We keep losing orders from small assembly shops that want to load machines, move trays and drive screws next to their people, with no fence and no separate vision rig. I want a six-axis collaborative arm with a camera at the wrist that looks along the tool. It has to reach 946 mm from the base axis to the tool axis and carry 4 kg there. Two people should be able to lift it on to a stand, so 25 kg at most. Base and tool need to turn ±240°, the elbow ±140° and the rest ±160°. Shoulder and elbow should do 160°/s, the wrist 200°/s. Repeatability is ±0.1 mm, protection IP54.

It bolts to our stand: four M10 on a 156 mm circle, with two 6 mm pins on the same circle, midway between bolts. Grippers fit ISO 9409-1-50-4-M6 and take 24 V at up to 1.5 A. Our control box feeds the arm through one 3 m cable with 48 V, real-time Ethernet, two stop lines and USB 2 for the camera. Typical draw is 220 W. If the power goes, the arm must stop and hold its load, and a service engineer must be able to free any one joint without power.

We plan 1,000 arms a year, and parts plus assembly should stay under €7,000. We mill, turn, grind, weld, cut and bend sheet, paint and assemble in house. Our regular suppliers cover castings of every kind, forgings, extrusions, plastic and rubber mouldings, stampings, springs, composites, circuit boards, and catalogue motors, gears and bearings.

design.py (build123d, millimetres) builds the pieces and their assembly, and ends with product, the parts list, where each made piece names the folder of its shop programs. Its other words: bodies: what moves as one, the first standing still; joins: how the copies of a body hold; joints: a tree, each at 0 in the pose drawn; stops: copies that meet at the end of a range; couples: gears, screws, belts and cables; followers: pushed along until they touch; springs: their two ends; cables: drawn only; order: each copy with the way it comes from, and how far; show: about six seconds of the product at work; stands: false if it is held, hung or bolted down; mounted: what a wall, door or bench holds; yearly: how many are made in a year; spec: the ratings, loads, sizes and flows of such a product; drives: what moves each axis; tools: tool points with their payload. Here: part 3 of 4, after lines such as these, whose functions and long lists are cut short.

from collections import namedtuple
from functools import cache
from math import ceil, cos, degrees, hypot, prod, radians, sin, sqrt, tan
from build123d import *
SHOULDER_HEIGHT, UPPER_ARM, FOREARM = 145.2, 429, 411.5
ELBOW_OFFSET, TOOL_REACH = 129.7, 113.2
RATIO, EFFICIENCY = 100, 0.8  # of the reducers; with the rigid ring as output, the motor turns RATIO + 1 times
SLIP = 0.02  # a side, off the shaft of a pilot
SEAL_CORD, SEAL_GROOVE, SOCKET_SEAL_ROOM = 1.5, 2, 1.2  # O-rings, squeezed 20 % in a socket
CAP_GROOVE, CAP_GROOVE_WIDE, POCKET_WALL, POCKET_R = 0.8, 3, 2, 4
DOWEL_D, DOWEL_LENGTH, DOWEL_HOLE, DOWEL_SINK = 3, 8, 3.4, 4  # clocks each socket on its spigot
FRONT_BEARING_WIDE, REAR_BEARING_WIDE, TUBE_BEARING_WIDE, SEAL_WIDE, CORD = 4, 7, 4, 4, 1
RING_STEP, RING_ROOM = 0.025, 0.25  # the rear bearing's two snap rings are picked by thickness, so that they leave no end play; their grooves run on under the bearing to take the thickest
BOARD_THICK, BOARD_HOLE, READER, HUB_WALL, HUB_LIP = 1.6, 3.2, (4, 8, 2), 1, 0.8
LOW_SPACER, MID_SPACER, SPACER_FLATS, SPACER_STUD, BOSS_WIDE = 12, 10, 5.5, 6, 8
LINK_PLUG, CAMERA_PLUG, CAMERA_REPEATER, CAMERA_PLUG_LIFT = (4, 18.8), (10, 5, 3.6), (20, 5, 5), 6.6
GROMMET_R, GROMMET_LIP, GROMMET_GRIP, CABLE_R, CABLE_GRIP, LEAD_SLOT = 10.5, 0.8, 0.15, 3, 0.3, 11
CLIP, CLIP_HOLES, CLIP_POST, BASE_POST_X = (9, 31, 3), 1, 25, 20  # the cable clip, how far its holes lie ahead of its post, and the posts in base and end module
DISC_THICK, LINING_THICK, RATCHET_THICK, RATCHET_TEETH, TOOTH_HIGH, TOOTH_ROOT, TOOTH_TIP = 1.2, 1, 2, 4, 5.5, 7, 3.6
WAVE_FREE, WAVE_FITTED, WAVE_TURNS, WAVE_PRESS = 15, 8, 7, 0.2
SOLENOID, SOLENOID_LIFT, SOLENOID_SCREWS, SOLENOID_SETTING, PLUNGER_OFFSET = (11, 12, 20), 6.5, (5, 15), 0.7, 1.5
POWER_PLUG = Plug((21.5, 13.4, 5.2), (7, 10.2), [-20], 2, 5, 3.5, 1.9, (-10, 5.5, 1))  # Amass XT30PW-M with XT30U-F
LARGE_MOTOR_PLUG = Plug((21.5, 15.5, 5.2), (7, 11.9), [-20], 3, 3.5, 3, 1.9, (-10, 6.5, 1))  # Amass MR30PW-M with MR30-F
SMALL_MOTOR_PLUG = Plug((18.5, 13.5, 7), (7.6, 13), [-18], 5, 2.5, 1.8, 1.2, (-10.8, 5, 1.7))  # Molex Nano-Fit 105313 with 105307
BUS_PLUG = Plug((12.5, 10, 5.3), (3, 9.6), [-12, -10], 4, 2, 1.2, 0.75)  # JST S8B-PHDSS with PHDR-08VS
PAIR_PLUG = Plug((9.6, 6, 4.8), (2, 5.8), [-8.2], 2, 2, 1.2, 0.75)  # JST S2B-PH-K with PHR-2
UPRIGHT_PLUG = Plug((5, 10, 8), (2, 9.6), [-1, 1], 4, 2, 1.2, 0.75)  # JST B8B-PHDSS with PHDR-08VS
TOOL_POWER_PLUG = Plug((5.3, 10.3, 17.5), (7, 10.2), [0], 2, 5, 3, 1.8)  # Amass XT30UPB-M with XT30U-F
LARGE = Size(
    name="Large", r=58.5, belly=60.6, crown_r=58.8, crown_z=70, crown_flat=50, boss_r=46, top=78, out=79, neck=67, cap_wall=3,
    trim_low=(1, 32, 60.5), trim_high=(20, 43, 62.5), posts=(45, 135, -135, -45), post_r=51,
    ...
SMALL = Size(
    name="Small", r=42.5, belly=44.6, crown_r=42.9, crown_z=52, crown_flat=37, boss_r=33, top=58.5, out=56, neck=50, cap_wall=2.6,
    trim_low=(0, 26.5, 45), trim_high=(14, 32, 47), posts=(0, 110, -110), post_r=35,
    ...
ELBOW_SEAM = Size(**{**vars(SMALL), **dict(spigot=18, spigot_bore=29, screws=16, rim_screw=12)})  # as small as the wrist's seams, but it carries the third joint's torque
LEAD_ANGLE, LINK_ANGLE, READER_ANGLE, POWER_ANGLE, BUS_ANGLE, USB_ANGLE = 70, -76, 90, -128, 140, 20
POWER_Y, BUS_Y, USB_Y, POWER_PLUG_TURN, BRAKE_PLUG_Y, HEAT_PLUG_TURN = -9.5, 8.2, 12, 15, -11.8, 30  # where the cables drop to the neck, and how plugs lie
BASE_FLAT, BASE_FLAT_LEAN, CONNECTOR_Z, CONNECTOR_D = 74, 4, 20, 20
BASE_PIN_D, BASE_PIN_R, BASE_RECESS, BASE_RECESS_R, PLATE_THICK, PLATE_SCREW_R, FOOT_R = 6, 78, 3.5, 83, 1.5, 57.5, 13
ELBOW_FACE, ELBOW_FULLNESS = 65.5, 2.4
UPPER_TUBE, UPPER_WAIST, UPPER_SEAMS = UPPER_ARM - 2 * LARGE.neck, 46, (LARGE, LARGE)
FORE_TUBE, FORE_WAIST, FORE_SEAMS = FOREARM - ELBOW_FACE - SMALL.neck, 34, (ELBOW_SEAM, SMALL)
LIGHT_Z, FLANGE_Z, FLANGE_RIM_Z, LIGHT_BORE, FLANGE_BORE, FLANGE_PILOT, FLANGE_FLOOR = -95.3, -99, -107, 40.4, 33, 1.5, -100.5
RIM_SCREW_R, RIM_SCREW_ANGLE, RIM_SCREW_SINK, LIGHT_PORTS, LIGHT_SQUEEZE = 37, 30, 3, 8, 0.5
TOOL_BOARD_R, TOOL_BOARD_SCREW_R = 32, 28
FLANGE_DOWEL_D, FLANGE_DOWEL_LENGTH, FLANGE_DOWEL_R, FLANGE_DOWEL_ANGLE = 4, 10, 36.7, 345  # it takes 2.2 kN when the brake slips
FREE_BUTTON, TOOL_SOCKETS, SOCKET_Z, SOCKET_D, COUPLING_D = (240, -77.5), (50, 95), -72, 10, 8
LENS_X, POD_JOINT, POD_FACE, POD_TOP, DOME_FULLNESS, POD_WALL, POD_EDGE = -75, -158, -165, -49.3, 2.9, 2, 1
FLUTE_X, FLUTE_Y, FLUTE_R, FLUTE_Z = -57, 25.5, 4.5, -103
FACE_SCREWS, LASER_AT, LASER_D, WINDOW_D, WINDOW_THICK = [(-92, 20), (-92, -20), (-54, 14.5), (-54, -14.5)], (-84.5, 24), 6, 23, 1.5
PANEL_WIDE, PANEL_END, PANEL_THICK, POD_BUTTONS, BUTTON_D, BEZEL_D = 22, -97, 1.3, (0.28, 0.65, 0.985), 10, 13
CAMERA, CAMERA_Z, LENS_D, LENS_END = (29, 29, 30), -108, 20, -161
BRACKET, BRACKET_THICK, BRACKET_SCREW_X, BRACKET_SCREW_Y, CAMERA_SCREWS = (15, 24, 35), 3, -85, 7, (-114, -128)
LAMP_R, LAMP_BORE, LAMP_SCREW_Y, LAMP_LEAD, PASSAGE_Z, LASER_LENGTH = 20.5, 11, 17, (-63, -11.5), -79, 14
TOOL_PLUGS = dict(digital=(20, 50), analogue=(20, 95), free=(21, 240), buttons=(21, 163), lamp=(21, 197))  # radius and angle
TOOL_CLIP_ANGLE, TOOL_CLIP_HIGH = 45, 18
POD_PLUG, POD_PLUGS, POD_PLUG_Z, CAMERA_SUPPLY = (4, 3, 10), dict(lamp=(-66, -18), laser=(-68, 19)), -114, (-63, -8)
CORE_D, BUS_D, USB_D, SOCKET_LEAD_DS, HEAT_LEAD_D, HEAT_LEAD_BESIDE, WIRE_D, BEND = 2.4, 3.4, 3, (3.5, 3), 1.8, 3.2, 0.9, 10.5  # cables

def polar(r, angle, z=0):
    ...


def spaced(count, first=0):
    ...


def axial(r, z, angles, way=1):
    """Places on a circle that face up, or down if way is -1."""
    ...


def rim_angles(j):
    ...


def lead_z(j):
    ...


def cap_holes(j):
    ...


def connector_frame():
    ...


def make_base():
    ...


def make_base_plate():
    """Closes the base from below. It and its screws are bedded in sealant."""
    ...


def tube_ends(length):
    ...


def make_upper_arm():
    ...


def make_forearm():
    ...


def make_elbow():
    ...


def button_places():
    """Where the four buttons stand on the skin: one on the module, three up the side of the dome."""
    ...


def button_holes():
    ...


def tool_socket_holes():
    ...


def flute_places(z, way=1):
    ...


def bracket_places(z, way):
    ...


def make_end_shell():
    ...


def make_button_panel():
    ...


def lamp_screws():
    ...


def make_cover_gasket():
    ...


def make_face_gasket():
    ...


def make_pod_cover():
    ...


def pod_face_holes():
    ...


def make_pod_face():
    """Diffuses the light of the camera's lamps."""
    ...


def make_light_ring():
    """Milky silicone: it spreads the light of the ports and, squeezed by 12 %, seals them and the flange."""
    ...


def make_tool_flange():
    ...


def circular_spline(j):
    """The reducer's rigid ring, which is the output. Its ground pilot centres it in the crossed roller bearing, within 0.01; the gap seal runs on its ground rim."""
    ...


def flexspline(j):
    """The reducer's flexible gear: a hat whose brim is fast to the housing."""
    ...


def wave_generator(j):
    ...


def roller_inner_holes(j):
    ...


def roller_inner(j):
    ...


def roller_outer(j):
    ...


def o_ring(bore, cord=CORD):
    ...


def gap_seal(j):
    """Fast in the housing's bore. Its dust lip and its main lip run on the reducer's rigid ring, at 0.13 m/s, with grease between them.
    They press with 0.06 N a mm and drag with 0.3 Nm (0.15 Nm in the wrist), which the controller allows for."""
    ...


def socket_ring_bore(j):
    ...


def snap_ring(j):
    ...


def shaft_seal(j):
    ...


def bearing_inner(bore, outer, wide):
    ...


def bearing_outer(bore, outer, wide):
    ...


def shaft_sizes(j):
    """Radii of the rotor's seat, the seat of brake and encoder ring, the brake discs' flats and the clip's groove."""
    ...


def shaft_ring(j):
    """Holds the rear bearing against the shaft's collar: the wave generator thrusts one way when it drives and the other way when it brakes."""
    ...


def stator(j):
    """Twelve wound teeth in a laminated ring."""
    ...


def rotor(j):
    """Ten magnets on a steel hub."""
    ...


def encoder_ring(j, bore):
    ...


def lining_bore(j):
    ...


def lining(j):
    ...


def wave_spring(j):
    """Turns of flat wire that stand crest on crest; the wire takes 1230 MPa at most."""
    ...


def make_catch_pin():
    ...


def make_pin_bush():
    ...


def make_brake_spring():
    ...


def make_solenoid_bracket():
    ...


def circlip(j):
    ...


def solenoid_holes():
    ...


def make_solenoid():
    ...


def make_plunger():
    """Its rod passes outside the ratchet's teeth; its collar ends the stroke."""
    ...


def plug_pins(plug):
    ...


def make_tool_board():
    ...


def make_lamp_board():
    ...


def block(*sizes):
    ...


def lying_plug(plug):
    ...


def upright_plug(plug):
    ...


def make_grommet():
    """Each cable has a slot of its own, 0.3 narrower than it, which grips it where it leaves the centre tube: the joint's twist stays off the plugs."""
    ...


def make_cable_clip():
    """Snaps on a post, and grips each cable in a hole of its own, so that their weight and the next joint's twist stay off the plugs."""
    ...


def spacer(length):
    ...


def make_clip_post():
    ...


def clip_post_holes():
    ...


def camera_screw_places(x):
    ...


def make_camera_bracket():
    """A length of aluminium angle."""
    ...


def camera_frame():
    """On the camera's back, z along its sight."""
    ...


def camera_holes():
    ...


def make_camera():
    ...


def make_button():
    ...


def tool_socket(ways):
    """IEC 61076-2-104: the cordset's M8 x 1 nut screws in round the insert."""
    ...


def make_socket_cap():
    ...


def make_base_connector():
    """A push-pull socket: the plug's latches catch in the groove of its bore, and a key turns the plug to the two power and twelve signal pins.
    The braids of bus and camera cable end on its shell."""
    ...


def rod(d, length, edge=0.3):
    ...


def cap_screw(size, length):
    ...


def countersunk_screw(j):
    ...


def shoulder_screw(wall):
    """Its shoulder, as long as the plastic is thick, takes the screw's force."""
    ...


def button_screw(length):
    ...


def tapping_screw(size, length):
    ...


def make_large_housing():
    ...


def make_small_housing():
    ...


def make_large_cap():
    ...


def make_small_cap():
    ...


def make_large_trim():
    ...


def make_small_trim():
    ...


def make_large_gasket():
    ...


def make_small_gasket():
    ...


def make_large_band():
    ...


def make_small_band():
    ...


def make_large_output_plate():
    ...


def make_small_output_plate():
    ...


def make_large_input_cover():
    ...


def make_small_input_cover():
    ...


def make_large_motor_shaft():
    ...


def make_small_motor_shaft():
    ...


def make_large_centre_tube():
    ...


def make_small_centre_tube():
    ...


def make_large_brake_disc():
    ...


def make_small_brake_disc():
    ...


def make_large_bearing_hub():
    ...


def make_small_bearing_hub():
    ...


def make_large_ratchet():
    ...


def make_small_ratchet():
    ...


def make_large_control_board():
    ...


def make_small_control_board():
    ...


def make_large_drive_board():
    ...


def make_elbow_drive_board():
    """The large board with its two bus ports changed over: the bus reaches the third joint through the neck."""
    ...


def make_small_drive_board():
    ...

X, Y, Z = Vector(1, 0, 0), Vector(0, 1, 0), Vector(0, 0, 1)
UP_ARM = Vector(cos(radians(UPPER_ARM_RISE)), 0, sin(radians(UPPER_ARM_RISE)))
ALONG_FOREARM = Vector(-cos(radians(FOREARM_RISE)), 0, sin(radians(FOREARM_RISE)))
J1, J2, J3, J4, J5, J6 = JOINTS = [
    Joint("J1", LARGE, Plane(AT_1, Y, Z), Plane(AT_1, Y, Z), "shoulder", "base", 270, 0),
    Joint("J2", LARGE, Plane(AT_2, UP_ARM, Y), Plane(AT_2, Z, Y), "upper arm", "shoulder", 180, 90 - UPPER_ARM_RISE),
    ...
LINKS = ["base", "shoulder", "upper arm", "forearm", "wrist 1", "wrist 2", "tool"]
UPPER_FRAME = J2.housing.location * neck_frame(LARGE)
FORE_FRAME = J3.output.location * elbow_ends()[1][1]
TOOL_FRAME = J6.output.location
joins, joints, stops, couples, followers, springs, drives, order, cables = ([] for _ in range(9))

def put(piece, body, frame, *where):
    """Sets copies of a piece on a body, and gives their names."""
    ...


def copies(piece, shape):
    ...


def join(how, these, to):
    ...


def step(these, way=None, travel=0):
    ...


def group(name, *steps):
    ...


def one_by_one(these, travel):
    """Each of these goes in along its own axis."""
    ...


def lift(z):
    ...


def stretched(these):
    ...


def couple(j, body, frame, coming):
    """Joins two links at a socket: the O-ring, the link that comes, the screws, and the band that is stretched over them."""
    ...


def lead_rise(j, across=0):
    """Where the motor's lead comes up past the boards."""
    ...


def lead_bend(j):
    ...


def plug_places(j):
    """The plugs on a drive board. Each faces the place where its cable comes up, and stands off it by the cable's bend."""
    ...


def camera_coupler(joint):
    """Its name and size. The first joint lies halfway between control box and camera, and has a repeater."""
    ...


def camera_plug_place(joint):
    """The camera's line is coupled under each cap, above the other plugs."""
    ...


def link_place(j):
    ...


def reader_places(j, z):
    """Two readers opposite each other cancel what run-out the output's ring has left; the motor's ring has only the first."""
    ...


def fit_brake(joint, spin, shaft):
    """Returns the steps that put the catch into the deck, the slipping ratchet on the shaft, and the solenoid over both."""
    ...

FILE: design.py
def fit_joint(joint):
    """Builds a whole joint aside, from the stator outward. Returns the group."""
    j, link, driven, spin = joint.size, joint.link, joint.driven, f"{joint.name} rotor"
    frame, out, up = joint.housing.location, joint.output.location, joint.housing.z_dir
    fixed = lambda what, *where: put(f"{j.name} {what}", link, frame, *where)
    turning = lambda what, *where: put(f"{j.name} {what}", driven, out, *where)
    spinning = lambda what, *where: put(f"{j.name} {what}", spin, frame, *where)
    case, windings, cover, seal = fixed("housing"), fixed("stator"), fixed("input cover"), fixed("shaft seal", lift(j.seal_z))
    shaft, magnets, cam = spinning("motor shaft"), spinning("rotor"), spinning("wave generator")
    rear = spinning("rear bearing inner ring", lift(j.rear_bearing_z)) + fixed("rear bearing outer ring", lift(j.rear_bearing_z))
    front = spinning("front bearing inner ring", lift(j.front_bearing_z)) + turning("front bearing outer ring", lift(j.front_bearing_z))
    hat, races, spline = fixed("flexspline"), fixed("roller bearing outer ring") + turning("roller bearing inner ring"), turning("circular spline")
    brim_ring, face_ring = fixed("brim O-ring", lift(j.brim_z - 0.28 * CORD)), turning("face O-ring", lift(j.gear_z + 0.28 * CORD))
    plate, tube, lips = turning("output plate"), turning("centre tube"), fixed("gap seal", lift(j.gap_seal_z))
    dowel = put("Dowel", driven, out, Pos(j.dowel_r, 0, j.floor - DOWEL_LENGTH / 2))
    gear_screws = put(f"Screw M{j.screw}x{j.fixed_screw}", link, frame, *axial(j.fixed_r, j.gear_z + j.race_low, rim_angles(j), -1))
    plate_screws = put(f"Screw M{j.screw}x{j.output_screw}", driven, out, *axial(j.output_r, j.floor, rim_angles(j), -1))
    retainer, keeper = fixed("snap ring", lift(j.rear_bearing_z - j.clip)), spinning("shaft ring", lift(j.shaft_ring_z))
    motor_ring, output_ring = spinning("motor encoder ring", lift(j.motor_ring_z)), turning("output encoder ring", lift(j.output_ring_z))
    spacers = [put(f"Spacer M3x{length}", link, frame, *axial(j.post_r, top - length, j.spacers)) for length, top in ((LOW_SPACER, j.control_z), (MID_SPACER, j.drive_z))]
    posts, board_screws = put(f"Spacer M3x{j.post}", link, frame, *axial(j.post_r, j.deck_z, j.posts)), put("Screw M3x6", link, frame, *axial(j.post_r, j.drive_z + BOARD_THICK, j.spacers))
    control, hub = fixed("control board", lift(j.control_z)), fixed("bearing hub", lift(j.control_z))
    steady = turning("tube bearing inner ring", lift(j.control_z - BOARD_THICK)) + fixed("tube bearing outer ring", lift(j.control_z - BOARD_THICK))
    drive = put(f"{'Elbow' if joint is J3 else j.name} drive board", link, frame, lift(j.drive_z))
    grommet, clip = put("Grommet", link, frame, lift(j.drive_z)), put("Cable clip", link, frame, Pos(j.post_r, 0, j.deck_z))
    readers = put("Encoder reader", link, frame, reader_places(j, j.control_z - READER[2])[0], *reader_places(j, j.control_z + BOARD_THICK))
    header = put("Board link", link, frame, link_place(j))
    at = plug_places(j)
    plugs = [*put("Power plug", link, frame, at["tube_power"], at["neck_power"]), *put("Bus plug", link, frame, at["tube_bus"], at["neck_bus"]),
             *fixed("motor plug", at["motor"]), *put("Brake plug", link, frame, at["brake"]), *(put("Thermistor plug", link, frame, at["heat"]) if j is LARGE else [])]

    # The encoder rings are set to their air gaps over a feeler. They and the centre tube's bearing hold by a weak retainer, and pull off when the control board or the brake is changed;
    join("glue", windings, case), join("glue", magnets + motor_ring, shaft), join("glue", tube, plate), join("glue", output_ring + steady[:1], tube), join("glue", hub, control)
    join("press", cam + rear[:1] + front[:1], shaft), join("press", seal, cover), join("press", lips, case), join("press", steady[1:], hub), join("press", dowel, plate)
    join("snap", retainer, cover), join("snap", keeper, shaft)
    join("press", clip, spacers[0] if 0 in j.spacers else posts), join("press", grommet, drive)
    join("solder", readers + header, control), join("solder", plugs, drive)

    near, far = sorted((link, driven), key=LINKS.index)
    joints.append({"name": joint.name, "type": "hinge", "on": near, "moves": far, "at": joint.housing.origin, "axis": up, "range": [-joint.travel - joint.angle, joint.travel - joint.angle]})
    joints.append({"name": spin, "type": "hinge", "on": link, "moves": spin, "at": joint.housing.origin, "axis": up})
    couples.append({"follows": spin, "drive": joint.name, "ratio": (RATIO + 1) * (1 if far == driven else -1), "between": cam + spline, "unit": True})
    drives.append({"joint": joint.name, "by": windings + magnets, "rated": j.rated, "peak": j.peak, "speed": j.speed, "brake": True})

    lid = group(f"{joint.name} input cover", step(cover), step(seal, -up, 20))
    spindle = group(f"{joint.name} motor shaft", step(shaft), step(rear, up, 80), step(keeper, up, 80), step(lid, up, 80), step(retainer, -up, 40), step(cam, -up, 30), step(front, -up, 15),
                    step(magnets, up, 60))
    reducer = group(f"{joint.name} reducer", step(races), step(spline, -up, 20), step(hat, up, 40), step(brim_ring, up, 10), step(face_ring, -up, 10))
    flange = group(f"{joint.name} output plate", step(plate), step(dowel, -up, 30))
    brake = fit_brake(joint, spin, shaft)
    steadied = group(f"{joint.name} bearing hub", step(hub), step(steady, -up, 10))
    lower = group(f"{joint.name} control board", step(control), step(readers[:1], -up, 10), step(readers[1:] + header, up, 15), step(steadied, up, 15))
    upper = group(f"{joint.name} drive board", step(drive), step(plugs, up, 15), stretched(grommet))
    return group(joint.name, step(case), step(windings, -up, 90), step(spindle, -up, 120), step(reducer, -up, 60), step(gear_screws, -up, 70), step(lips, -up, 30),
                 step(flange, -up, 30), step(plate_screws, -up, 60), step(tube, -up, 130), *brake, step(motor_ring, up, 50), step(spacers[0], up, 60), step(posts, up, 60), stretched(clip),
                 step(lower, up, 50), step(spacers[1], up, 50), step(output_ring, up, 40), step(upper, up, 30), step(board_screws, up, 30))


def close_joint(joint):
    """Once the cables on both sides of a joint are plugged, its cap goes on."""
    j, frame, up = joint.size, joint.housing.location, joint.housing.z_dir
    coupler, screws = put(camera_coupler(joint)[0], joint.link, frame, camera_plug_place(joint)), put("Cap screw", joint.link, frame, *cap_holes(j)[0].places)
    return [step(coupler, up, 20), *(step(put(f"{j.name} {what}", joint.link, frame), up, j.top - 5) for what in ("trim", "gasket", "cap")), step(screws, up, 20)]


def fit_clip(body, frame, thick, high):
    """Returns the steps that stand a post on a plate or board, whose top is the frame's 0, and snap a cable clip on it."""
    post, clip, up = put("Clip post", body, frame), put("Cable clip", body, frame, lift(high)), Plane(frame).z_dir
    join("press", clip, post)
    return [step(post, up, 10), step(put("Button screw M3x6", body, frame, *axial(0, -thick, [0], -1)), -up, 15), stretched(clip)]


def fit_base():
    base, plate = put("Base", "base", Pos()), put("Base plate", "base", lift(BASE_RECESS - PLATE_THICK))
    screws = put("Button screw M3x6", "base", Pos(), *axial(PLATE_SCREW_R, BASE_RECESS - PLATE_THICK, spaced(4, 45), -1))
    floor = group("base plate", step(plate), *fit_clip("base", Pos(BASE_POST_X, 0, BASE_RECESS), PLATE_THICK, CLIP_POST - CLIP[2]))
    return [step(base), *one_by_one(put("Base connector", "base", connector_frame()), 40), step(floor, -Z, 35), step(screws, -Z, 15)]


def tool_post_place():
    return axial(0, LIGHT_Z + FLANGE_PILOT, [TOOL_CLIP_ANGLE])[0]


def tool_plug_place(name):
    """The plugs of power and bus stand under their holes in the clip."""
    if name in TOOL_PLUGS:
        r, angle = TOOL_PLUGS[name]
        return axial(r, LIGHT_Z + FLANGE_PILOT, [angle])[0]
    return tool_post_place() * Pos(CLIP_HOLES, dict(power=POWER_Y, bus=BUS_Y + 0.5)[name])

def fit_tool():
    """Builds the end module with its camera aside. Returns the group."""
    on = lambda piece, *where: put(piece, "tool", TOOL_FRAME, *where)
    down = lambda points, z: [Plane((x, y, z), X, -Z).location for x, y in points]
    seat = LIGHT_Z + FLANGE_PILOT
    shell, panel = on("End shell"), on("Button panel")
    buttons = on("Button", *[place * lift(-button_holes()[0].spot[1]) for place in button_places()])
    seats = [place * lift(-tool_socket_holes()[0].spot[1]) for place in tool_socket_holes()[0].places]
    sockets, caps = on("Digital socket", seats[0]) + on("Analogue socket", seats[1]), on("Socket cap", *[place * lift(1.5) for place in seats])
    card, plugs = on("Tool board", lift(seat - BOARD_THICK)), on("Tool power plug", tool_plug_place("power")) + on("Upright plug", *map(tool_plug_place, ["bus", *TOOL_PLUGS]))
    card_screws = on("Button screw M3x6", *axial(TOOL_BOARD_SCREW_R, seat - BOARD_THICK, spaced(4, RIM_SCREW_ANGLE), -1))
    ring, flange, dowel = on("Light ring", lift(FLANGE_Z)), on("Tool flange"), on("Flange dowel", *axial(FLANGE_DOWEL_R, seat - FLANGE_DOWEL_LENGTH / 2, [FLANGE_DOWEL_ANGLE]))
    flange_screws = on("Screw M3x16", *axial(RIM_SCREW_R, FLANGE_RIM_Z + RIM_SCREW_SINK, spaced(4, RIM_SCREW_ANGLE), -1))
    bracket, camera, cover = on("Camera bracket"), on("Camera", camera_frame()), on("Pod cover")
    bracket_screws = on("Screw M3x8", *bracket_places(FLANGE_Z - BRACKET_THICK, -1))
    camera_screws = on("Screw M3x8", *camera_screw_places(LENS_X - CAMERA[0] / 2 - BRACKET_THICK))
    cover_screws, pod_plugs = on("Pod screw", *flute_places(FLUTE_Z, -1)), on("Pod plug", *[Pos(x, y, POD_PLUG_Z) for x, y in POD_PLUGS.values()])
    lamp, lamp_fast = on("Lamp board", *down([(LENS_X, 0)], POD_JOINT)), on("Tapping screw 2.2x6.5", *down(lamp_screws(), POD_JOINT - BOARD_THICK))
    face, window, laser = on("Pod face"), on("Window", Pos(LENS_X, 0, POD_FACE)), on("Pilot laser", Pos(*LASER_AT, POD_FACE))
    face_screws = on("Tapping screw 2.9x13", *down(FACE_SCREWS, POD_FACE + pod_face_holes()[0].spot[1]))
    join("glue", panel, shell), join("glue", window + laser, face), join("solder", plugs, card), join("press", dowel, flange)
    pinned = group("tool flange", step(flange), step(dowel, Z, 15))
    wired = group("tool board", step(card), step(plugs, Z, 25), *fit_clip("tool", TOOL_FRAME * tool_post_place(), BOARD_THICK, TOOL_CLIP_HIGH))
    hood = group("pod cover", step(cover), step(on("Cover gasket"), Z, 10))
    front = group("pod face", step(face), step(window, -Z, 10), step(laser, Z, 20), step(on("Face gasket"), Z, 20))
    return group("end module", step(shell), step(panel, Z, 60), *one_by_one(buttons + sockets + caps, 25), step(wired, -Z, 40), step(card_screws, -Z, 20), step(ring, -Z, 10),
                 step(pinned, -Z, 15), step(flange_screws, -Z, 30), step(bracket, -Z, 30), step(bracket_screws, -Z, 45), step(camera, -Z, 40), *one_by_one(camera_screws, 25),
                 step(pod_plugs, -Z, 40), step(hood, -Z, 70), step(cover_screws, -Z, 70), step(lamp, -Z, 10), step(lamp_fast, -Z, 15), step(front, -Z, 25), step(face_screws, -Z, 20))


def fit_tube(piece, body, frame, seams, length):
    """Presses the dowels into an arm's tube. Returns the group."""
    tube = put(piece, body, frame)
    dowels = put("Dowel", body, frame, *[end * Pos(j.dowel_r, 0, j.spigot + 0.5 + DOWEL_LENGTH / 2) * Rot(180, 0, 0) for j, end in zip(seams, tube_ends(length))])
    join("press", dowels, tube)
    return group(piece.lower() + " tube", step(tube), *one_by_one(dowels, 40))


def fit_arm():
    """Joins the links from the base outward; the cables are threaded and plugged as each link comes."""
    modules = [fit_joint(joint) for joint in JOINTS]
    output = lambda joint, coming: couple(joint.size, joint.driven, joint.output.location * lift(-joint.size.out), coming)
    upper, fore = [UPPER_FRAME * end for end in tube_ends(UPPER_TUBE)], [FORE_FRAME * end for end in tube_ends(FORE_TUBE)]
    tool, upper_tube, fore_tube = fit_tool(), fit_tube("Upper arm", "upper arm", UPPER_FRAME, UPPER_SEAMS, UPPER_TUBE), fit_tube("Forearm", "forearm", FORE_FRAME, FORE_SEAMS, FORE_TUBE)
    order.extend([
        *fit_base(),
        *output(J1, step(modules[0], Z, 40)),
        *output(J2, step(modules[1], Y, 40)), *close_joint(J1),
        *couple(LARGE, "upper arm", upper[0], step(upper_tube, UP_ARM, 60)),
        *couple(LARGE, "upper arm", upper[1], step(modules[2], UP_ARM, 60)), *close_joint(J2),
        *output(J3, step(put("Elbow", "forearm", J3.output.location), -Y, 40)),
        *couple(ELBOW_SEAM, "forearm", fore[0], step(fore_tube, ALONG_FOREARM, 40)),
        *couple(SMALL, "forearm", fore[1], step(modules[3], ALONG_FOREARM, 40)), *close_joint(J3),
        *output(J4, step(modules[4], Y, 40)), *close_joint(J4),
        *output(J5, step(modules[5], -X, 40)), *close_joint(J5),
        *output(J6, step(tool, -Z, 30)), *close_joint(J6),
    ])


# ================================================================ cables
# Rails: 48 V, 20 A peak, from the control box through the base connector, on a red and a black 1.5 mm2 PTFE core of fine strands that are plugged from drive board to drive board
#   and end on the tool board. Fuse and braking resistor are in the box; the metal shell of the base connector earths the arm. Each board has a clamp diode on this rail.
#   12 V, 1 A (gate drivers, brake) and 3.3 V, 0.3 A (control board) are made behind a fuse on each drive board; 24 V, 5 V (light ring) and 3.3 V behind a fuse on the tool board,
#   where an electronic fuse of 1.8 A guards the 1.5 A of the tool sockets and each output limits its own current; the camera takes 24 V, 0.1 A there. The USB line's 5 V feed only its repeater.
# Motors: each on its own drive board's bridge by a lead of three power cores and two for the winding's thermistor, which have a plug of their own in J1 to J3. The drive limits it
#   to 14 A in J1 to J3 and 6 A in J4 to J6, which gives the peak torque, and a comparator on the three shunts shuts the bridge off at a short circuit. Each bridge has a thermistor too.
# Brakes: each solenoid (12 V, 0.4 A to pull in, chopped to a half to hold) on its drive board's brake switch by a pair of wires; without power the spring sets the brake.
# Encoders: the three readers of a joint are soldered to its control board, which reaches the drive board by the board link.
#   The controller keeps the count of turns when it is switched off, and the brakes hold the joints meanwhile.
# Bus: one shielded cable with two EtherCAT pairs and two stop lines, plugged from board to board like the power; it enters each board at its port A, through a transformer.
#   At both ends of each length its braid takes two ways of the plug, which lead to a plated screw hole and so to the housing.
# Camera: a USB line from the base connector, coupled under each cap, so that a joint comes off alone. The coupler in J1 is a repeater, since USB 2 reaches only 5 m.
# Twist: a grommet and a clip in each joint, and a clip in base and end module, grip the cables before their plugs. Bus and camera cable are of robot grade, for 360 degrees a metre
#   each way. Between two grips they lie in a slack coil under the output plate, which winds and unwinds like a clock spring; J3 has the length of the forearm instead.
#   Free are over 0.75 m for the 270 degrees of J1 and J6, and over 0.5 m for the others. The single power cores twist about each other.
# Tool board: two M8 sockets, on leads of eight and five 0.14 mm2 cores; four buttons, each on a pair of wires; lamp board and pilot laser, each on a pair with a plug in the pod; the camera's supply, on a pair.
# Stop button: on the hand stick of the control box; neither is drawn. It cuts the 48 V and both stop lines. On each drive board either stop line opens one of two switches in series
#   that feed gate drivers and brake, and the controller reads both back. The watchdog resets the processor and clears a latch, which holds the second switch open until its stop line rises anew.
# plug: the one that it ends on; across: its offset across that plug; angle: in the centre tubes; y: in the clips; coil: its depth under an output plate, and the height of the half turn that leads there
Cable = namedtuple("Cable", "d colour plug across angle y coil", defaults=(None,))
HARNESS = dict(**{name: Cable(CORE_D, colour, "power", across, POWER_ANGLE, POWER_Y + across) for name, colour, (_, across) in zip(("plus", "minus"), ("red plastic", "black plastic"), plug_pins(POWER_PLUG))},
               bus=Cable(BUS_D, "green plastic", "bus", 0, BUS_ANGLE, BUS_Y, (13.7, 20)), usb=Cable(USB_D, "grey plastic", None, 0, USB_ANGLE, USB_Y, (10.3, 15)))
COIL_R, COIL_PLAY, COIL_LEAD, COIL_STEP = 17, 2.2, 20, 30  # its inner radius, its room in the spigot, how far it has turned inside the tube, degrees between its points
COIL_TURNS = dict(J1=2.6, J2=1, J4=1.9, J5=1.9, J6=2.2)  # at least
PAIR = [(0.5, "red plastic"), (-0.5, "black plastic")]  # the two wires of a lead, side by side


def run(body, frame, *stations):
    """Points of a cable with their directions, given in a frame."""
    plane = frame if isinstance(frame, Plane) else Plane(frame)
    return [[body, plane.from_local_coords(Vector(point)), plane.from_local_coords(Vector(way).normalized()) - plane.origin] for point, way in stations]


def back(stations):
    return [[body, point, -way] for body, point, way in stations[::-1]]


def trace(body, frame, curve, turn):
    """Points of a cable along a curve that runs from 0 to 1, and turns by so many degrees."""
    count, nudge = ceil(turn / COIL_STEP), 0.001
    return run(body, frame, *[(curve(k / count), curve(k / count + nudge) - curve(k / count - nudge)) for k in range(count + 1)])


def at_plug(joint, cable, end):
    """Where a cable leaves its plug on the drive board, toward the tube or the neck."""
    j, frame = joint.size, joint.housing.location
    if cable.plug:
        return run(joint.link, frame * plug_places(j)[f"{end}_{cable.plug}"], ((0, cable.across, plug_level(j, cable) - j.drive_z - BOARD_THICK), X))
    way, (length, _, high) = X if end == "neck" else -X, camera_coupler(joint)[1]
    return run(joint.link, frame * camera_plug_place(joint), (way * length / 2 + Z * high / 2, way))


def plug_level(j, cable):
    return j.drive_z + BOARD_THICK + (dict(power=POWER_PLUG, bus=BUS_PLUG)[cable.plug].size[2] / 2 if cable.plug else CAMERA_PLUG_LIFT + CAMERA_PLUG[2] / 2)


def in_tube(joint, cable):
    """From its plug down through grommet and centre tube. Where a coil follows, the power cores turn with the half turn that leads into it."""
    j, spot = joint.size, polar(CABLE_R, cable.angle) + polar(cable.across, cable.angle - 90)
    start = at_plug(joint, cable, "tube") + run(joint.link, joint.housing, (spot + Z * (plug_level(j, cable) - BEND), -Z))
    if joint.name not in COIL_TURNS:
        return start + run(joint.driven, joint.housing, (spot + Z * (j.floor - 2), -Z))
    if cable.coil:
        return start + run(joint.driven, joint.housing, (spot + Z * (j.floor + 16), -Z))
    spot = polar(CABLE_R + 0.5, cable.angle) + polar(0.56 * cable.across, cable.angle - 90)
    return start + run(joint.driven, joint.housing, (spot + Z * (j.floor + 16), -Z), (spot.rotate(Axis.Z, -COIL_LEAD - 40) + Z * (j.floor - 2), polar(0.25, cable.angle - 150, -1)))


def coil(joint, cable, last):
    """Out of the centre tube in a half turn, then clockwise and outward in a flat spiral that ends at the angle last of the output plate."""
    j, (depth, rise) = joint.size, cable.coil
    level, outer, turns = j.floor - depth, j.spigot_bore - COIL_PLAY, COIL_TURNS[joint.name]
    first = cable.angle - COIL_LEAD + joint.output.x_dir.get_signed_angle(joint.housing.x_dir, joint.output.z_dir)
    sweep = 360 * turns + (first - 180 - last - 360 * turns) % 360
    lead_in = lambda t: polar(CABLE_R + (COIL_R - CABLE_R) * sin(radians(90 * t)) ** 2, first - 180 * t, level + rise * (1 - t) ** 2)
    spiral = lambda t: polar(COIL_R + (outer - COIL_R) * t, first - 180 - sweep * t, level)
    return trace(joint.driven, joint.output, lead_in, 180) + trace(joint.driven, joint.output, spiral, sweep)[1:]


def to_clip(joint, cable):
    """From its plug down past the boards and through the clip."""
    j, level = joint.size, plug_level(joint.size, cable)
    over = [((j.drop_x - BEND, cable.y, level), X)] * (j is LARGE and not cable.plug)
    return at_plug(joint, cable, "neck") + run(joint.link, joint.housing, *over, *[((j.drop_x, cable.y, z), -Z) for z in (level - BEND, j.deck_z)])


def in_neck(joint, cable):
    """On from the clip and out through the neck."""
    j, y = joint.size, cable.y
    return to_clip(joint, cable) + run(joint.link, joint.housing, ((j.drop_x, y, BEND + 2), -Z), ((j.drop_x + BEND, y, 2), X))


def across_seam(joint, neighbour, cable):
    """From a joint's drive board to that of the neighbour on its output plate. A coil's outer turn dives into the neighbour's neck, and turns about to the clip."""
    if not cable.coil:
        over = 0.6 * cable.across * (1 if joint is J4 else -1)  # one core passes over the other
        rising = ((joint.size.drop_x + 0.3 * BEND, 0.9 * cable.y, 0.45 * BEND + over), (0.7, -0.03 * cable.y, -0.7))
        return in_tube(joint, cable) + back(to_clip(neighbour, cable) + run(neighbour.link, neighbour.housing, rising))
    j, (depth, _) = joint.size, cable.coil
    outer, drop = j.spigot_bore - COIL_PLAY, j.drop_x - j.out - j.neck
    bend, low = max(BEND, (outer - cable.y) / 2), drop + 17.7 - depth
    middle = Vector(j.trench_z + bend + 2, -cable.y - bend)
    dive = (polar(outer, -30, (j.floor - depth + 2 * low) / 3), polar(1, -120, -0.25))
    about = [(middle + polar(bend, angle, z), polar(1, angle - 90, slope)) for angle, z, slope in ((-90, low, 0), (-180, low, 0), (90, (low + drop) / 2, (drop - low) / 12))]
    return in_tube(joint, cable) + coil(joint, cable, 30) + run(joint.driven, joint.output, dive, *about) + back(to_clip(neighbour, cable))


def in_base(cable):
    """From the first joint down through the base's clip to the connector."""
    x, y, top, outer = BASE_POST_X + CLIP_HOLES, cable.y, BASE_RECESS + CLIP_POST, LARGE.spigot_bore - COIL_PLAY
    way = in_tube(J1, cable)
    if cable.coil:
        way += coil(J1, cable, 100) + run("base", Pos(), (polar(outer, 130, SHOULDER_HEIGHT + LARGE.floor - cable.coil[0] - 8), polar(1, 40, -0.3)), ((x - 8, y + 16, top + 19), (0.6, -0.6, -0.55)))
    return way + run("base", Pos(), ((x, y, top), -Z), ((x, y, top - CLIP[2]), -Z), ((x + 16, 0.8 * y, top - 15), (1, -0.02 * y, 0.1))) + run("base", connector_frame(), ((y / 2.6, 0.8 * abs(y) - 8, -14), Z))


def in_end_module(cable):
    """From the last joint through the clip to the tool board, or through the passage to the camera. Bus and camera cable first make one more turn, which sinks."""
    way, post = in_tube(J6, cable), TOOL_FRAME * tool_post_place()
    if cable.coil:
        outer, level, sink = SMALL.spigot_bore - COIL_PLAY, SMALL.floor - cable.coil[0], BUS_D + USB_D + 0.4
        last = TOOL_CLIP_ANGLE + 205
        way += coil(J6, cable, last) + trace("tool", TOOL_FRAME, lambda t: polar(outer, last - 360 * t, level - sink * sin(radians(min(270 * t, 90))) ** 2), 360)[1:]
    if not cable.plug:
        return way + run("tool", TOOL_FRAME, ((-31, -8, level - sink - 5), (-0.6, 0.5, -0.6)), ((-42, -3, PASSAGE_Z + 5), (-1, 0.1, -0.3)),
                         ((-53, -3, PASSAGE_Z + 3), (-1, 0, -0.3)), ((-67, -3, FLANGE_Z + 4), -Z), ((-67, -3, CAMERA_Z), -Z))
    if cable.coil:
        high = level - sink - LIGHT_Z - FLANGE_PILOT
        way += run("tool", post, ((CLIP_HOLES - BEND, cable.y, high), X), ((CLIP_HOLES, cable.y, high - BEND), -Z))
    else:
        way += run("tool", post, ((CLIP_HOLES, cable.y, TOOL_CLIP_HIGH + CLIP[2]), -Z))
    plug = TOOL_POWER_PLUG if cable.plug == "power" else UPRIGHT_PLUG
    return way + run("tool", TOOL_FRAME * tool_plug_place(cable.plug), ((0, cable.across, plug.size[2]), -Z))


def lay_harness(cable):
    beside, above = Y * cable.y, Z * cable.y
    straight = lambda joint, x, side: run(joint.link, joint.housing, (side + X * x, X))
    elbow = run("forearm", J3.output, (beside + Vector(14, 0, -112), (1, 0, -1)), (beside + Vector(ELBOW_FACE, 0, -ELBOW_OFFSET), X))
    stretches = [
        in_base(cable),
        across_seam(J2, J1, cable),
        in_neck(J2, cable) + straight(J2, 140, above) + back(in_neck(J3, cable) + straight(J3, 140, above)),
        in_tube(J3, cable) + elbow + back(in_neck(J4, cable) + straight(J4, 90, beside)),
        across_seam(J4, J5, cable),
        across_seam(J5, J6, cable),
        in_end_module(cable),
    ]
    cables.extend({"d": cable.d, "finish": cable.colour, "through": through} for through in stretches)


def lay_leads(joint):
    j, at, way = joint.size, plug_places(joint.size), polar(1, LEAD_ANGLE)
    into = lambda name, plug, side=0: run(joint.link, joint.housing.location * at[name], ((0, side, plug.size[2] / 2), -X))
    leads = [("motor", j.motor_plug, j.lead_d, 0, "orange plastic")] + [("heat", PAIR_PLUG, HEAT_LEAD_D, HEAT_LEAD_BESIDE, "white plastic")] * (j is LARGE)
    for name, plug, d, beside, colour in leads:
        rise, bend, level = lead_rise(j, beside), lead_bend(j), j.drive_z + BOARD_THICK + plug.size[2] / 2
        start = rise - way * (j.drop_x + 1 - j.stator_r + 3.7) + Z * lead_z(j)
        cables.append({"d": d, "finish": colour, "through": run(joint.link, joint.housing, (start, way), (rise + Z * (lead_z(j) + bend), Z), (rise + Z * (level - bend), Z)) + into(name, plug)})
    for side, colour in PAIR:
        winding = run(joint.link, joint.housing, ((j.solenoid_x + 3 + side, -SOLENOID[1] / 2, j.solenoid_z + SOLENOID[2] - 0.6), -Y))
        cables.append({"d": WIRE_D, "finish": colour, "through": winding + into("brake", PAIR_PLUG, -PAIR_PLUG.pitch * side)})


def lay_tool_leads():
    tool = lambda *stations: run("tool", TOOL_FRAME, *stations)
    from_plug = lambda name, across=0, side=0: run("tool", TOOL_FRAME * tool_plug_place(name), ((2 * side, across, UPRIGHT_PLUG.size[2]), Z))
    into = lambda place, side=0: run("tool", TOOL_FRAME * place, ((2 * side, 0, -10), Z))
    passage = lambda y, side: tool(((-29, y, PASSAGE_Z - side), -X), ((-52, y, PASSAGE_Z - side), -X))
    free, *pod = button_places()
    for name, d, place in zip(("digital", "analogue"), SOCKET_LEAD_DS, tool_socket_holes()[0].places):
        cables.append({"d": d, "finish": "white plastic", "through": from_plug(name) + into(place)})
    for side, colour in PAIR:
        lamp, laser = Vector(LAMP_LEAD) + X * side, Vector(LASER_AT) + X * side
        coupler = lambda name, z: (Vector(POD_PLUGS[name]) + X * side + Z * z, -Z)
        wires = [from_plug("free", -1, side) + into(free, side)]
        wires += [from_plug("buttons", across, side) + passage(4.8 - across, side) + into(place, side) for across, place in zip((-3, -1, 1), pod)]
        wires += [from_plug("lamp", across, side) + passage(y, side) + tool(coupler(name, FLANGE_Z), coupler(name, POD_PLUG_Z + POD_PLUG[2])) for name, across, y in (("lamp", 1, -6.5), ("laser", -1, -4))]
        wires.append(from_plug("lamp", 3, side) + passage(-9, side) + tool(*[(Vector(CAMERA_SUPPLY) + X * side + Z * z, -Z) for z in (FLANGE_Z + 6, CAMERA_Z)]))
        wires.append(tool(coupler("lamp", POD_PLUG_Z), coupler("lamp", CAMERA_Z - CAMERA[2] + 2), (lamp + Z * (POD_JOINT + 3), -Z), (lamp + Z * POD_JOINT, -Z)))
        wires.append(tool(coupler("laser", POD_PLUG_Z), (laser + Z * (POD_FACE + LASER_LENGTH), -Z)))
        cables.extend({"d": WIRE_D, "finish": colour, "through": through} for through in wires)


fit_arm()
for core in HARNESS.values():
    lay_harness(core)
for axis in JOINTS:
    lay_leads(axis)
lay_tool_leads()

if __name__ == "__main__":
    assembly = Compound(children=[
        *copies("Base", make_base()),  # Base
        *copies("Base plate", make_base_plate()),  # Base plate
        *copies("Base connector", make_base_connector()),  # Base connector
        *copies("Upper arm", make_upper_arm()),  # Upper arm
        *copies("Elbow", make_elbow()),  # Elbow
        *copies("Forearm", make_forearm()),  # Forearm
        *copies("Large housing", make_large_housing()),  # Large housing
        *copies("Large cap", make_large_cap()),  # Large cap
        *copies("Large trim", make_large_trim()),  # Large trim
        *copies("Large gasket", make_large_gasket()),  # Large gasket
        *copies("Large band", make_large_band()),  # Large band
        *copies("Large output plate", make_large_output_plate()),  # Large output plate
        *copies("Large input cover", make_large_input_cover()),  # Large input cover
        *copies("Large motor shaft", make_large_motor_shaft()),  # Large motor shaft
        *copies("Large centre tube", make_large_centre_tube()),  # Large centre tube
        *copies("Large brake disc", make_large_brake_disc()),  # Large brake disc
        *copies("Large lining", lining(LARGE)),  # Large lining
        *copies("Large bearing hub", make_large_bearing_hub()),  # Large bearing hub
        *copies("Large ratchet", make_large_ratchet()),  # Large ratchet
        *copies("Large control board", make_large_control_board()),  # Large control board
        *copies("Large drive board", make_large_drive_board()),  # Large drive board
        *copies("Elbow drive board", make_elbow_drive_board()),  # Elbow drive board
        *copies("Large circular spline", circular_spline(LARGE)),  # Large circular spline
        *copies("Large flexspline", flexspline(LARGE)),  # Large flexspline
        *copies("Large wave generator", wave_generator(LARGE)),  # Large wave generator
        *copies("Large roller bearing inner ring", roller_inner(LARGE)),  # Large roller bearing inner ring
        *copies("Large roller bearing outer ring", roller_outer(LARGE)),  # Large roller bearing outer ring
        *copies("Large front bearing inner ring", bearing_inner(LARGE.shaft_r, LARGE.front_r, FRONT_BEARING_WIDE)),  # Large front bearing inner ring
        *copies("Large front bearing outer ring", bearing_outer(LARGE.shaft_r, LARGE.front_r, FRONT_BEARING_WIDE)),  # Large front bearing outer ring
        *copies("Large rear bearing inner ring", bearing_inner(LARGE.shaft_r, LARGE.rear_r, REAR_BEARING_WIDE)),  # Large rear bearing inner ring
        *copies("Large rear bearing outer ring", bearing_outer(LARGE.shaft_r, LARGE.rear_r, REAR_BEARING_WIDE)),  # Large rear bearing outer ring
        *copies("Large tube bearing inner ring", bearing_inner(LARGE.tube_r, LARGE.tube_bearing_r, TUBE_BEARING_WIDE)),  # Large tube bearing inner ring
        *copies("Large tube bearing outer ring", bearing_outer(LARGE.tube_r, LARGE.tube_bearing_r, TUBE_BEARING_WIDE)),  # Large tube bearing outer ring
        *copies("Large snap ring", snap_ring(LARGE)),  # Large snap ring
        *copies("Large shaft ring", shaft_ring(LARGE)),  # Large shaft ring
        *copies("Large wave spring", wave_spring(LARGE)),  # Large wave spring
        *copies("Large shaft seal", shaft_seal(LARGE)),  # Large shaft seal
        *copies("Large face O-ring", o_ring(LARGE.o_rings[0])),  # Large face O-ring
        *copies("Large brim O-ring", o_ring(LARGE.o_rings[1])),  # Large brim O-ring
        *copies("Large gap seal", gap_seal(LARGE)),  # Large gap seal
        *copies("Large socket O-ring", o_ring(socket_ring_bore(LARGE), SEAL_CORD)),  # Large socket O-ring
        *copies("Large stator", stator(LARGE)),  # Large stator
        *copies("Large rotor", rotor(LARGE)),  # Large rotor
        *copies("Large circlip", circlip(LARGE)),  # Large circlip
        *copies("Large motor encoder ring", encoder_ring(LARGE, shaft_sizes(LARGE)[1])),  # Large motor encoder ring
        *copies("Large output encoder ring", encoder_ring(LARGE, LARGE.tube_r + SLIP)),  # Large output encoder ring
        *copies("Small housing", make_small_housing()),  # Small housing
        *copies("Small cap", make_small_cap()),  # Small cap
        *copies("Small trim", make_small_trim()),  # Small trim
        *copies("Small gasket", make_small_gasket()),  # Small gasket
        *copies("Small band", make_small_band()),  # Small band
        *copies("Small output plate", make_small_output_plate()),  # Small output plate
        *copies("Small input cover", make_small_input_cover()),  # Small input cover
        *copies("Small motor shaft", make_small_motor_shaft()),  # Small motor shaft
        *copies("Small centre tube", make_small_centre_tube()),  # Small centre tube
        *copies("Small brake disc", make_small_brake_disc()),  # Small brake disc
        *copies("Small lining", lining(SMALL)),  # Small lining
        *copies("Small bearing hub", make_small_bearing_hub()),  # Small bearing hub
        *copies("Small ratchet", make_small_ratchet()),  # Small ratchet
        *copies("Small control board", make_small_control_board()),  # Small control board
        *copies("Small drive board", make_small_drive_board()),  # Small drive board
        *copies("Small circular spline", circular_spline(SMALL)),  # Small circular spline
        *copies("Small flexspline", flexspline(SMALL)),  # Small flexspline
        *copies("Small wave generator", wave_generator(SMALL)),  # Small wave generator
        *copies("Small roller bearing inner ring", roller_inner(SMALL)),  # Small roller bearing inner ring
        *copies("Small roller bearing outer ring", roller_outer(SMALL)),  # Small roller bearing outer ring
        *copies("Small front bearing inner ring", bearing_inner(SMALL.shaft_r, SMALL.front_r, FRONT_BEARING_WIDE)),  # Small front bearing inner ring
        *copies("Small front bearing outer ring", bearing_outer(SMALL.shaft_r, SMALL.front_r, FRONT_BEARING_WIDE)),  # Small front bearing outer ring
        *copies("Small rear bearing inner ring", bearing_inner(SMALL.shaft_r, SMALL.rear_r, REAR_BEARING_WIDE)),  # Small rear bearing inner ring
        *copies("Small rear bearing outer ring", bearing_outer(SMALL.shaft_r, SMALL.rear_r, REAR_BEARING_WIDE)),  # Small rear bearing outer ring
        *copies("Small tube bearing inner ring", bearing_inner(SMALL.tube_r, SMALL.tube_bearing_r, TUBE_BEARING_WIDE)),  # Small tube bearing inner ring
        *copies("Small tube bearing outer ring", bearing_outer(SMALL.tube_r, SMALL.tube_bearing_r, TUBE_BEARING_WIDE)),  # Small tube bearing outer ring
        *copies("Small snap ring", snap_ring(SMALL)),  # Small snap ring
        *copies("Small shaft ring", shaft_ring(SMALL)),  # Small shaft ring
        *copies("Small wave spring", wave_spring(SMALL)),  # Small wave spring
        *copies("Small shaft seal", shaft_seal(SMALL)),  # Small shaft seal
        *copies("Small face O-ring", o_ring(SMALL.o_rings[0])),  # Small face O-ring
        *copies("Small brim O-ring", o_ring(SMALL.o_rings[1])),  # Small brim O-ring
        *copies("Small gap seal", gap_seal(SMALL)),  # Small gap seal
        *copies("Small socket O-ring", o_ring(socket_ring_bore(SMALL), SEAL_CORD)),  # Small socket O-ring
        *copies("Small stator", stator(SMALL)),  # Small stator
        *copies("Small rotor", rotor(SMALL)),  # Small rotor
        *copies("Small circlip", circlip(SMALL)),  # Small circlip
        *copies("Small motor encoder ring", encoder_ring(SMALL, shaft_sizes(SMALL)[1])),  # Small motor encoder ring
        *copies("Small output encoder ring", encoder_ring(SMALL, SMALL.tube_r + SLIP)),  # Small output encoder ring
        *copies("Pin bush", make_pin_bush()),  # Pin bush
        *copies("Brake spring", make_brake_spring()),  # Brake spring
        *copies("Catch pin", make_catch_pin()),  # Catch pin
        *copies("Solenoid bracket", make_solenoid_bracket()),  # Solenoid bracket
        *copies("Dowel", rod(DOWEL_D, DOWEL_LENGTH)),  # Dowel
        *copies("Flange dowel", rod(FLANGE_DOWEL_D, FLANGE_DOWEL_LENGTH)),  # Flange dowel
        *copies("Solenoid", make_solenoid()),  # Solenoid
        *copies("Solenoid plunger", make_plunger()),  # Solenoid plunger
        *copies("Encoder reader", block(*READER)),  # Encoder reader
        *copies("Board link", block(*LINK_PLUG, MID_SPACER)),  # Board link
        *copies("Power plug", lying_plug(POWER_PLUG)),  # Power plug
        *copies("Bus plug", lying_plug(BUS_PLUG)),  # Bus plug
        *copies("Large motor plug", lying_plug(LARGE_MOTOR_PLUG)),  # Large motor plug
        *copies("Small motor plug", lying_plug(SMALL_MOTOR_PLUG)),  # Small motor plug
        *copies("Brake plug", lying_plug(PAIR_PLUG)),  # Brake plug
        *copies("Thermistor plug", lying_plug(PAIR_PLUG)),  # Thermistor plug
        *copies("Camera plug", block(*CAMERA_PLUG)),  # Camera plug
        *copies("Camera repeater", block(*CAMERA_REPEATER)),  # Camera repeater
        *copies("Upright plug", upright_plug(UPRIGHT_PLUG)),  # Upright plug
        *copies("Tool power plug", upright_plug(TOOL_POWER_PLUG)),  # Tool power plug
        *copies("Pod plug", block(*POD_PLUG)),  # Pod plug
        *copies("Grommet", make_grommet()),  # Grommet
        *copies("Cable clip", make_cable_clip()),  # Cable clip
        *copies("Clip post", make_clip_post()),  # Clip post
        *copies("Spacer M3x12", spacer(LOW_SPACER)),  # Spacer M3x12
        *copies("Spacer M3x10", spacer(MID_SPACER)),  # Spacer M3x10
        *copies("Spacer M3x40", spacer(LARGE.post)),  # Spacer M3x40
        *copies("Spacer M3x32", spacer(SMALL.post)),  # Spacer M3x32
        *copies("End shell", make_end_shell()),  # End shell
        *copies("Button panel", make_button_panel()),  # Button panel
        *copies("Button", make_button()),  # Button
        *copies("Digital socket", tool_socket(8)),  # Digital socket
        *copies("Analogue socket", tool_socket(5)),  # Analogue socket
        *copies("Socket cap", make_socket_cap()),  # Socket cap
        *copies("Tool board", make_tool_board()),  # Tool board
        *copies("Light ring", make_light_ring()),  # Light ring
        *copies("Tool flange", make_tool_flange()),  # Tool flange
        *copies("Camera bracket", make_camera_bracket()),  # Camera bracket
        *copies("Camera", make_camera()),  # Camera
        *copies("Pod cover", make_pod_cover()),  # Pod cover
        *copies("Cover gasket", make_cover_gasket()),  # Cover gasket
        *copies("Face gasket", make_face_gasket()),  # Face gasket
        *copies("Lamp board", make_lamp_board()),  # Lamp board
        *copies("Pod face", make_pod_face()),  # Pod face
        *copies("Window", rod(WINDOW_D, WINDOW_THICK, 0.1)),  # Window
        *copies("Pilot laser", rod(LASER_D, LASER_LENGTH)),  # Pilot laser
        *copies("Countersunk screw M4x12", countersunk_screw(LARGE)),  # Countersunk screw M4x12
        *copies("Countersunk screw M3x12", countersunk_screw(ELBOW_SEAM)),  # Countersunk screw M3x12

        *copies("Countersunk screw M3x10", countersunk_screw(SMALL)),  # Countersunk screw M3x10
        *copies("Button screw M3x6", button_screw(6)),  # Button screw M3x6
        *copies("Tapping screw 2.2x6.5", tapping_screw(2.2, 6.5)),  # Tapping screw 2.2x6.5
        *copies("Tapping screw 2.9x13", tapping_screw(2.9, 13)),  # Tapping screw 2.9x13
        *copies("Screw M4x35", cap_screw(4, 35)),  # Screw M4x35
        *copies("Screw M4x30", cap_screw(4, 30)),  # Screw M4x30
        *copies("Screw M3x25", cap_screw(3, 25)),  # Screw M3x25
        *copies("Screw M3x20", cap_screw(3, 20)),  # Screw M3x20
        *copies("Screw M3x16", cap_screw(3, 16)),  # Screw M3x16
        *copies("Cap screw", shoulder_screw(POCKET_WALL)),  # Cap screw
        *copies("Pod screw", shoulder_screw(FLANGE_Z - FLUTE_Z)),  # Pod screw
        *copies("Screw M3x8", cap_screw(3, 8)),  # Screw M3x8
        *copies("Screw M3x6", cap_screw(3, 6)),  # Screw M3x6
        *copies("Screw M2x4", cap_screw(2, 4)),  # Screw M2x4
    ])

GREY, SILVER, SATIN = "#55524f paint", "#d2d4d6 paint", "#b4b6b8 paint"
SOLENOID_SOLD_AS = "push solenoid 11 x 12 x 20, 12 V 0.4 A, 2 N at 2.5 mm, 11 N seated at half current"


def made(name, material, finish, **more):
    return {name: {"folder": name.lower().replace(" ", "_"), "material": material, "finish": finish, **more}}


def bought(name, sold_as, finish, material, grams, **more):
    return {name: {"bought": sold_as, "finish": finish, "material": material, "grams": grams, **more}}


def thread(male, d, pitch, start, end):
    return {"male": male, "d": d, "pitch": pitch, "from": start, "to": end}


def threads(kinds):
    return [thread(False, holes.tap, holes.pitch, mouth.position, (mouth * lift(-holes.thread)).position) for holes in kinds if holes.tap for mouth in holes.places]


def joint_pieces(j, reducer, stator_size, stall, grams):
    """reducer: its size and its limits for mean and repeated torque; stall: the motor's peak torque;
    grams: circular spline, flexspline, wave generator, inner and outer roller ring, stator, rotor, front, rear and tube bearing, wave spring, lining, gap seal."""
    n, shaft = j.name, f"{2 * j.shaft_r:g}"
    size, mean, most = reducer
    gear = f"strain wave reducer, hat type, high torque, size {size}, {RATIO}:1, {mean} Nm mean, {most} Nm peak, rigid ring ground outside"
    motor = f"frameless brushless motor {stator_size} with thermistor, 48 V, {j.torque} Nm, {stall} Nm peak, {50 * ceil(j.speed * (RATIO + 1) / 6 / 50)} rpm"
    rollers = f"sealed crossed roller bearing for hat type size {size}, {2 * j.gear_r:g} outside"
    front, rear = (f"ball bearing 6{series}0{j.shaft_r * 2 // 5}-2RS {shaft}x{2 * r:g}x{wide}" for series, r, wide in ((7, j.front_r, FRONT_BEARING_WIDE), (8, j.rear_r, REAR_BEARING_WIDE)))
    steady = f"ball bearing {j.tube_bearing}-ZZ {2 * j.tube_r:g}x{2 * j.tube_bearing_r:g}x{TUBE_BEARING_WIDE}"
    graded = f"ground, {j.clip - 0.05:g} to {j.clip + RING_ROOM - 0.05:g} thick in steps of {RING_STEP}"
    return {
        **made(f"{n} housing", "aluminium A356", GREY), **made(f"{n} cap", "PC-ABS", "#55524f plastic"), **made(f"{n} trim", "PC-ABS", SILVER),
        **made(f"{n} gasket", "silicone", "black rubber"), **made(f"{n} band", "rubber NBR", "black rubber"),
        **made(f"{n} output plate", "aluminium 6061-T6", "polished aluminium"), **made(f"{n} input cover", "aluminium 6061-T6", "aluminium"),
        **made(f"{n} motor shaft", "alloy steel 42CrMo4", "steel"), **made(f"{n} centre tube", "stainless steel 304", "stainless steel"),
        **made(f"{n} brake disc", "stainless steel 430", "stainless steel"),
        **made(f"{n} ratchet", "steel C45", "blackened steel"), **made(f"{n} bearing hub", "aluminium 6061-T6", "aluminium"),
        **made(f"{n} control board", "FR4", "green plastic"), **made(f"{n} drive board", "FR4", "green plastic"),
        **bought(f"{n} circular spline", gear, "steel", "ductile iron", grams[0]), **bought(f"{n} flexspline", gear, "steel", "alloy steel", grams[1]),
        **bought(f"{n} wave generator", gear, "steel", "bearing steel", grams[2]),
        **bought(f"{n} roller bearing inner ring", rollers, "steel", "bearing steel", grams[3], threads=threads(roller_inner_holes(j))),
        **bought(f"{n} roller bearing outer ring", rollers, "blackened steel", "bearing steel", grams[4]),
        **bought(f"{n} stator", motor, "copper", "steel", grams[5]), **bought(f"{n} rotor", motor, "nickel", "steel", grams[6]),
        **bought(f"{n} front bearing inner ring", front, "steel", "bearing steel", grams[7] / 2), **bought(f"{n} front bearing outer ring", front, "steel", "bearing steel", grams[7] / 2),
        **bought(f"{n} rear bearing inner ring", rear, "steel", "bearing steel", grams[8] / 2), **bought(f"{n} rear bearing outer ring", rear, "steel", "bearing steel", grams[8] / 2),
        **bought(f"{n} tube bearing inner ring", steady, "steel", "bearing steel", grams[9] / 2), **bought(f"{n} tube bearing outer ring", steady, "steel", "bearing steel", grams[9] / 2),
        **bought(f"{n} snap ring", f"snap ring for a {2 * j.rear_r:g} bore, {graded}", "blackened steel", "spring steel", 2.5, flexible=True),
        **bought(f"{n} shaft ring", f"snap ring for a {shaft} shaft, {graded}", "blackened steel", "spring steel", 1.5, flexible=True),
        **bought(f"{n} wave spring", f"crest-to-crest wave spring for a {2 * shaft_sizes(j)[1]:.0f} shaft, {WAVE_FREE} free, {j.preload} N at {WAVE_FITTED}", "stainless steel", "stainless spring steel 301", grams[10], flexible=True),
        **bought(f"{n} lining", f"clutch friction lining {2 * j.clutch_r:g} x {2 * lining_bore(j):g} x {LINING_THICK}, resin-bonded, ground, friction 0.3 to 0.4 dry on steel", "#5a4632 plastic", "friction material", grams[11]),
        **bought(f"{n} gap seal", f"low-friction lip seal with dust lip {2 * j.spline_r:g}x{2 * j.gear_r:g}x{j.gap_seal} NBR 70", "black rubber", "rubber NBR", grams[12]),
        **bought(f"{n} shaft seal", f"lip seal {shaft}x{2 * j.seal_r:g}x{SEAL_WIDE} NBR", "black rubber", "rubber NBR", 3),
        f"{n} face O-ring": {"bought": f"ORING {j.o_rings[0]}x{CORD}", "material": "rubber NBR"}, f"{n} brim O-ring": {"bought": f"ORING {j.o_rings[1]}x{CORD}", "material": "rubber NBR"},
        f"{n} socket O-ring": {"bought": f"ORING {socket_ring_bore(j)}x{SEAL_CORD}", "material": "rubber NBR"},
        **bought(f"{n} circlip", f"circlip for a {2 * shaft_sizes(j)[1]:.0f} shaft", "blackened steel", "spring steel", 2, flexible=True),
        **bought(f"{n} motor encoder ring", f"magnetic encoder ring {2 * j.encoder_r:g} outside, 17 bit, for the motor", "dark grey plastic", "steel", 6),
        **bought(f"{n} output encoder ring", f"absolute magnetic encoder ring {2 * j.encoder_r:g} outside, 20 bit", "dark grey plastic", "steel", 8),
    }


SOCKET_THREADS = [thread(True, SOCKET_D, 0.75, [0, 0, 0], [0, 0, -9]), thread(False, COUPLING_D, 1, [0, 0, 1.5], [0, 0, -5.5])]

product = {
    "name": "Six-axis collaborative arm with wrist camera",
    "yearly": 1000,
    "pieces": {
        **made("Base", "aluminium A356", SILVER), **made("Base plate", "aluminium 5052-H32", "aluminium"),
        **made("Upper arm", "aluminium A356", GREY), **made("Elbow", "aluminium A356", SILVER), **made("Forearm", "aluminium A356", GREY),
        **joint_pieces(LARGE, (25, 140, 204), "88 x 33", 3, (230, 130, 130, 290, 485, 700, 220, 8, 24, 6, 9, 0.8, 30)),
        **joint_pieces(SMALL, (17, 51, 70), "60 x 19", 0.9, (95, 55, 45, 130, 195, 200, 50, 6, 18, 4, 4.3, 0.5, 16)),
        **made("Elbow drive board", "FR4", "green plastic"), **made("Cable clip", "rubber NBR", "black rubber"),
        **made("Catch pin", "case-hardening steel 16MnCr5", "steel"), **made("Pin bush", "phosphor bronze", "bronze"),
        **made("Brake spring", "stainless steel 304", "stainless steel"), **made("Solenoid bracket", "steel DC01", "zinc steel"),
        **made("End shell", "aluminium A356", SATIN), **made("Button panel", "PC-ABS", SATIN), **made("Light ring", "silicone", "#9fb4bf plastic"),
        **made("Tool flange", "aluminium 6061-T6", "aluminium"), **made("Tool board", "FR4", "green plastic"), **made("Lamp board", "FR4", "white plastic"),
        **made("Camera bracket", "aluminium 6063-T6", "aluminium"), **made("Pod cover", "PC-ABS", SATIN), **made("Pod face", "PC", "#e4e6e8 plastic"),
        **made("Cover gasket", "foam", "black rubber"), **made("Face gasket", "foam", "black rubber"),
        **bought("Solenoid", SOLENOID_SOLD_AS, "zinc steel", "steel", 13, threads=threads(solenoid_holes())),
        **bought("Solenoid plunger", SOLENOID_SOLD_AS, "nickel", "steel", 2),
        **bought("Encoder reader", "magnetic encoder reading chip, BiSS, 3.3 V", "black plastic", "plastic", 0.3),
        **bought("Board link", "board-to-board header with its socket, 2 x 14 ways, 10 high", "black plastic", "plastic", 1),
        **bought("Power plug", "Amass XT30PW-M header with XT30U-F plug, keyed, 2 ways, 48 V, 15 A, 30 A peak", "yellow plastic", "plastic", 3),
        **bought("Tool power plug", "Amass XT30UPB-M upright header with XT30U-F plug, keyed, 2 ways, 48 V, 15 A, 30 A peak", "yellow plastic", "plastic", 2.5),
        **bought("Bus plug", "JST PHD header and plug, keyed, 8 ways, for EtherCAT, two stop lines and the shield", "white plastic", "plastic", 1),
        **bought("Large motor plug", "Amass MR30PW-M header with MR30-F plug, keyed, 3 ways, 48 V, 15 A, 30 A peak", "yellow plastic", "plastic", 4),
        **bought("Small motor plug", "Molex Nano-Fit header and plug, keyed and latched, 5 ways, 48 V 6.5 A", "black plastic", "plastic", 2.5),
        **bought("Brake plug", "JST PH header and plug, keyed, 2 ways, 12 V 2 A", "white plastic", "plastic", 0.4),
        **bought("Thermistor plug", "JST PH header and plug, keyed, 2 ways, 3.3 V 2 A", "white plastic", "plastic", 0.4),
        **bought("Clip post", f"steel hexagon spacer M3 x {CLIP_POST}, female at both ends", "zinc steel", "steel", 4.4, threads=threads(clip_post_holes())),
        **bought("Camera plug", "keyed 5-way in-line plug and socket for USB 2, 5 V 1 A", "black plastic", "plastic", 1),
        **bought("Camera repeater", "in-line USB 2 repeater, a hub of one port, with a keyed 5-way plug at each end, 5 V 0.1 A", "black plastic", "plastic", 2),
        **bought("Upright plug", "JST PHD upright header and plug, keyed, 8 ways, 24 V 3 A", "white plastic", "plastic", 1),
        **bought("Pod plug", "keyed 2-way in-line plug and socket, 24 V 1 A", "white plastic", "plastic", 0.3),
        **bought("Grommet", f"slotted cable grommet for a {2 * GROMMET_R:g} hole", "black rubber", "rubber NBR", 1),
        **bought("Base connector", "latching push-pull panel socket M20, IP67, with 2 pins of 48 V 20 A and 12 signal pins", "nickel", "brass", 22, threads=[thread(True, CONNECTOR_D, 1, [0, 0, 0], [0, 0, -14])]),
        **bought("Button", "sealed push button M10, 24 V 0.1 A", "stainless steel", "stainless steel", 5, threads=[thread(True, BUTTON_D, 0.75, [0, 0, 0], [0, 0, -8])]),
        **bought("Digital socket", "M8 panel socket, 8 pins, 24 V 1.5 A", "nickel", "brass", 5, threads=SOCKET_THREADS),
        **bought("Analogue socket", "M8 panel socket, 5 pins, 24 V 1.5 A", "nickel", "brass", 5, threads=SOCKET_THREADS),
        **bought("Socket cap", "screw-in sealing cap for an M8 socket", "black plastic", "PA6", 0.5, threads=[thread(True, COUPLING_D, 1, [0, 0, 0], [0, 0, -5])]),
        **bought("Camera", "USB colour camera, 5 megapixels, with autofocus lens and a supply socket of its own, 24 V 2.5 W", "black paint", "aluminium", 70, threads=threads(camera_holes())),
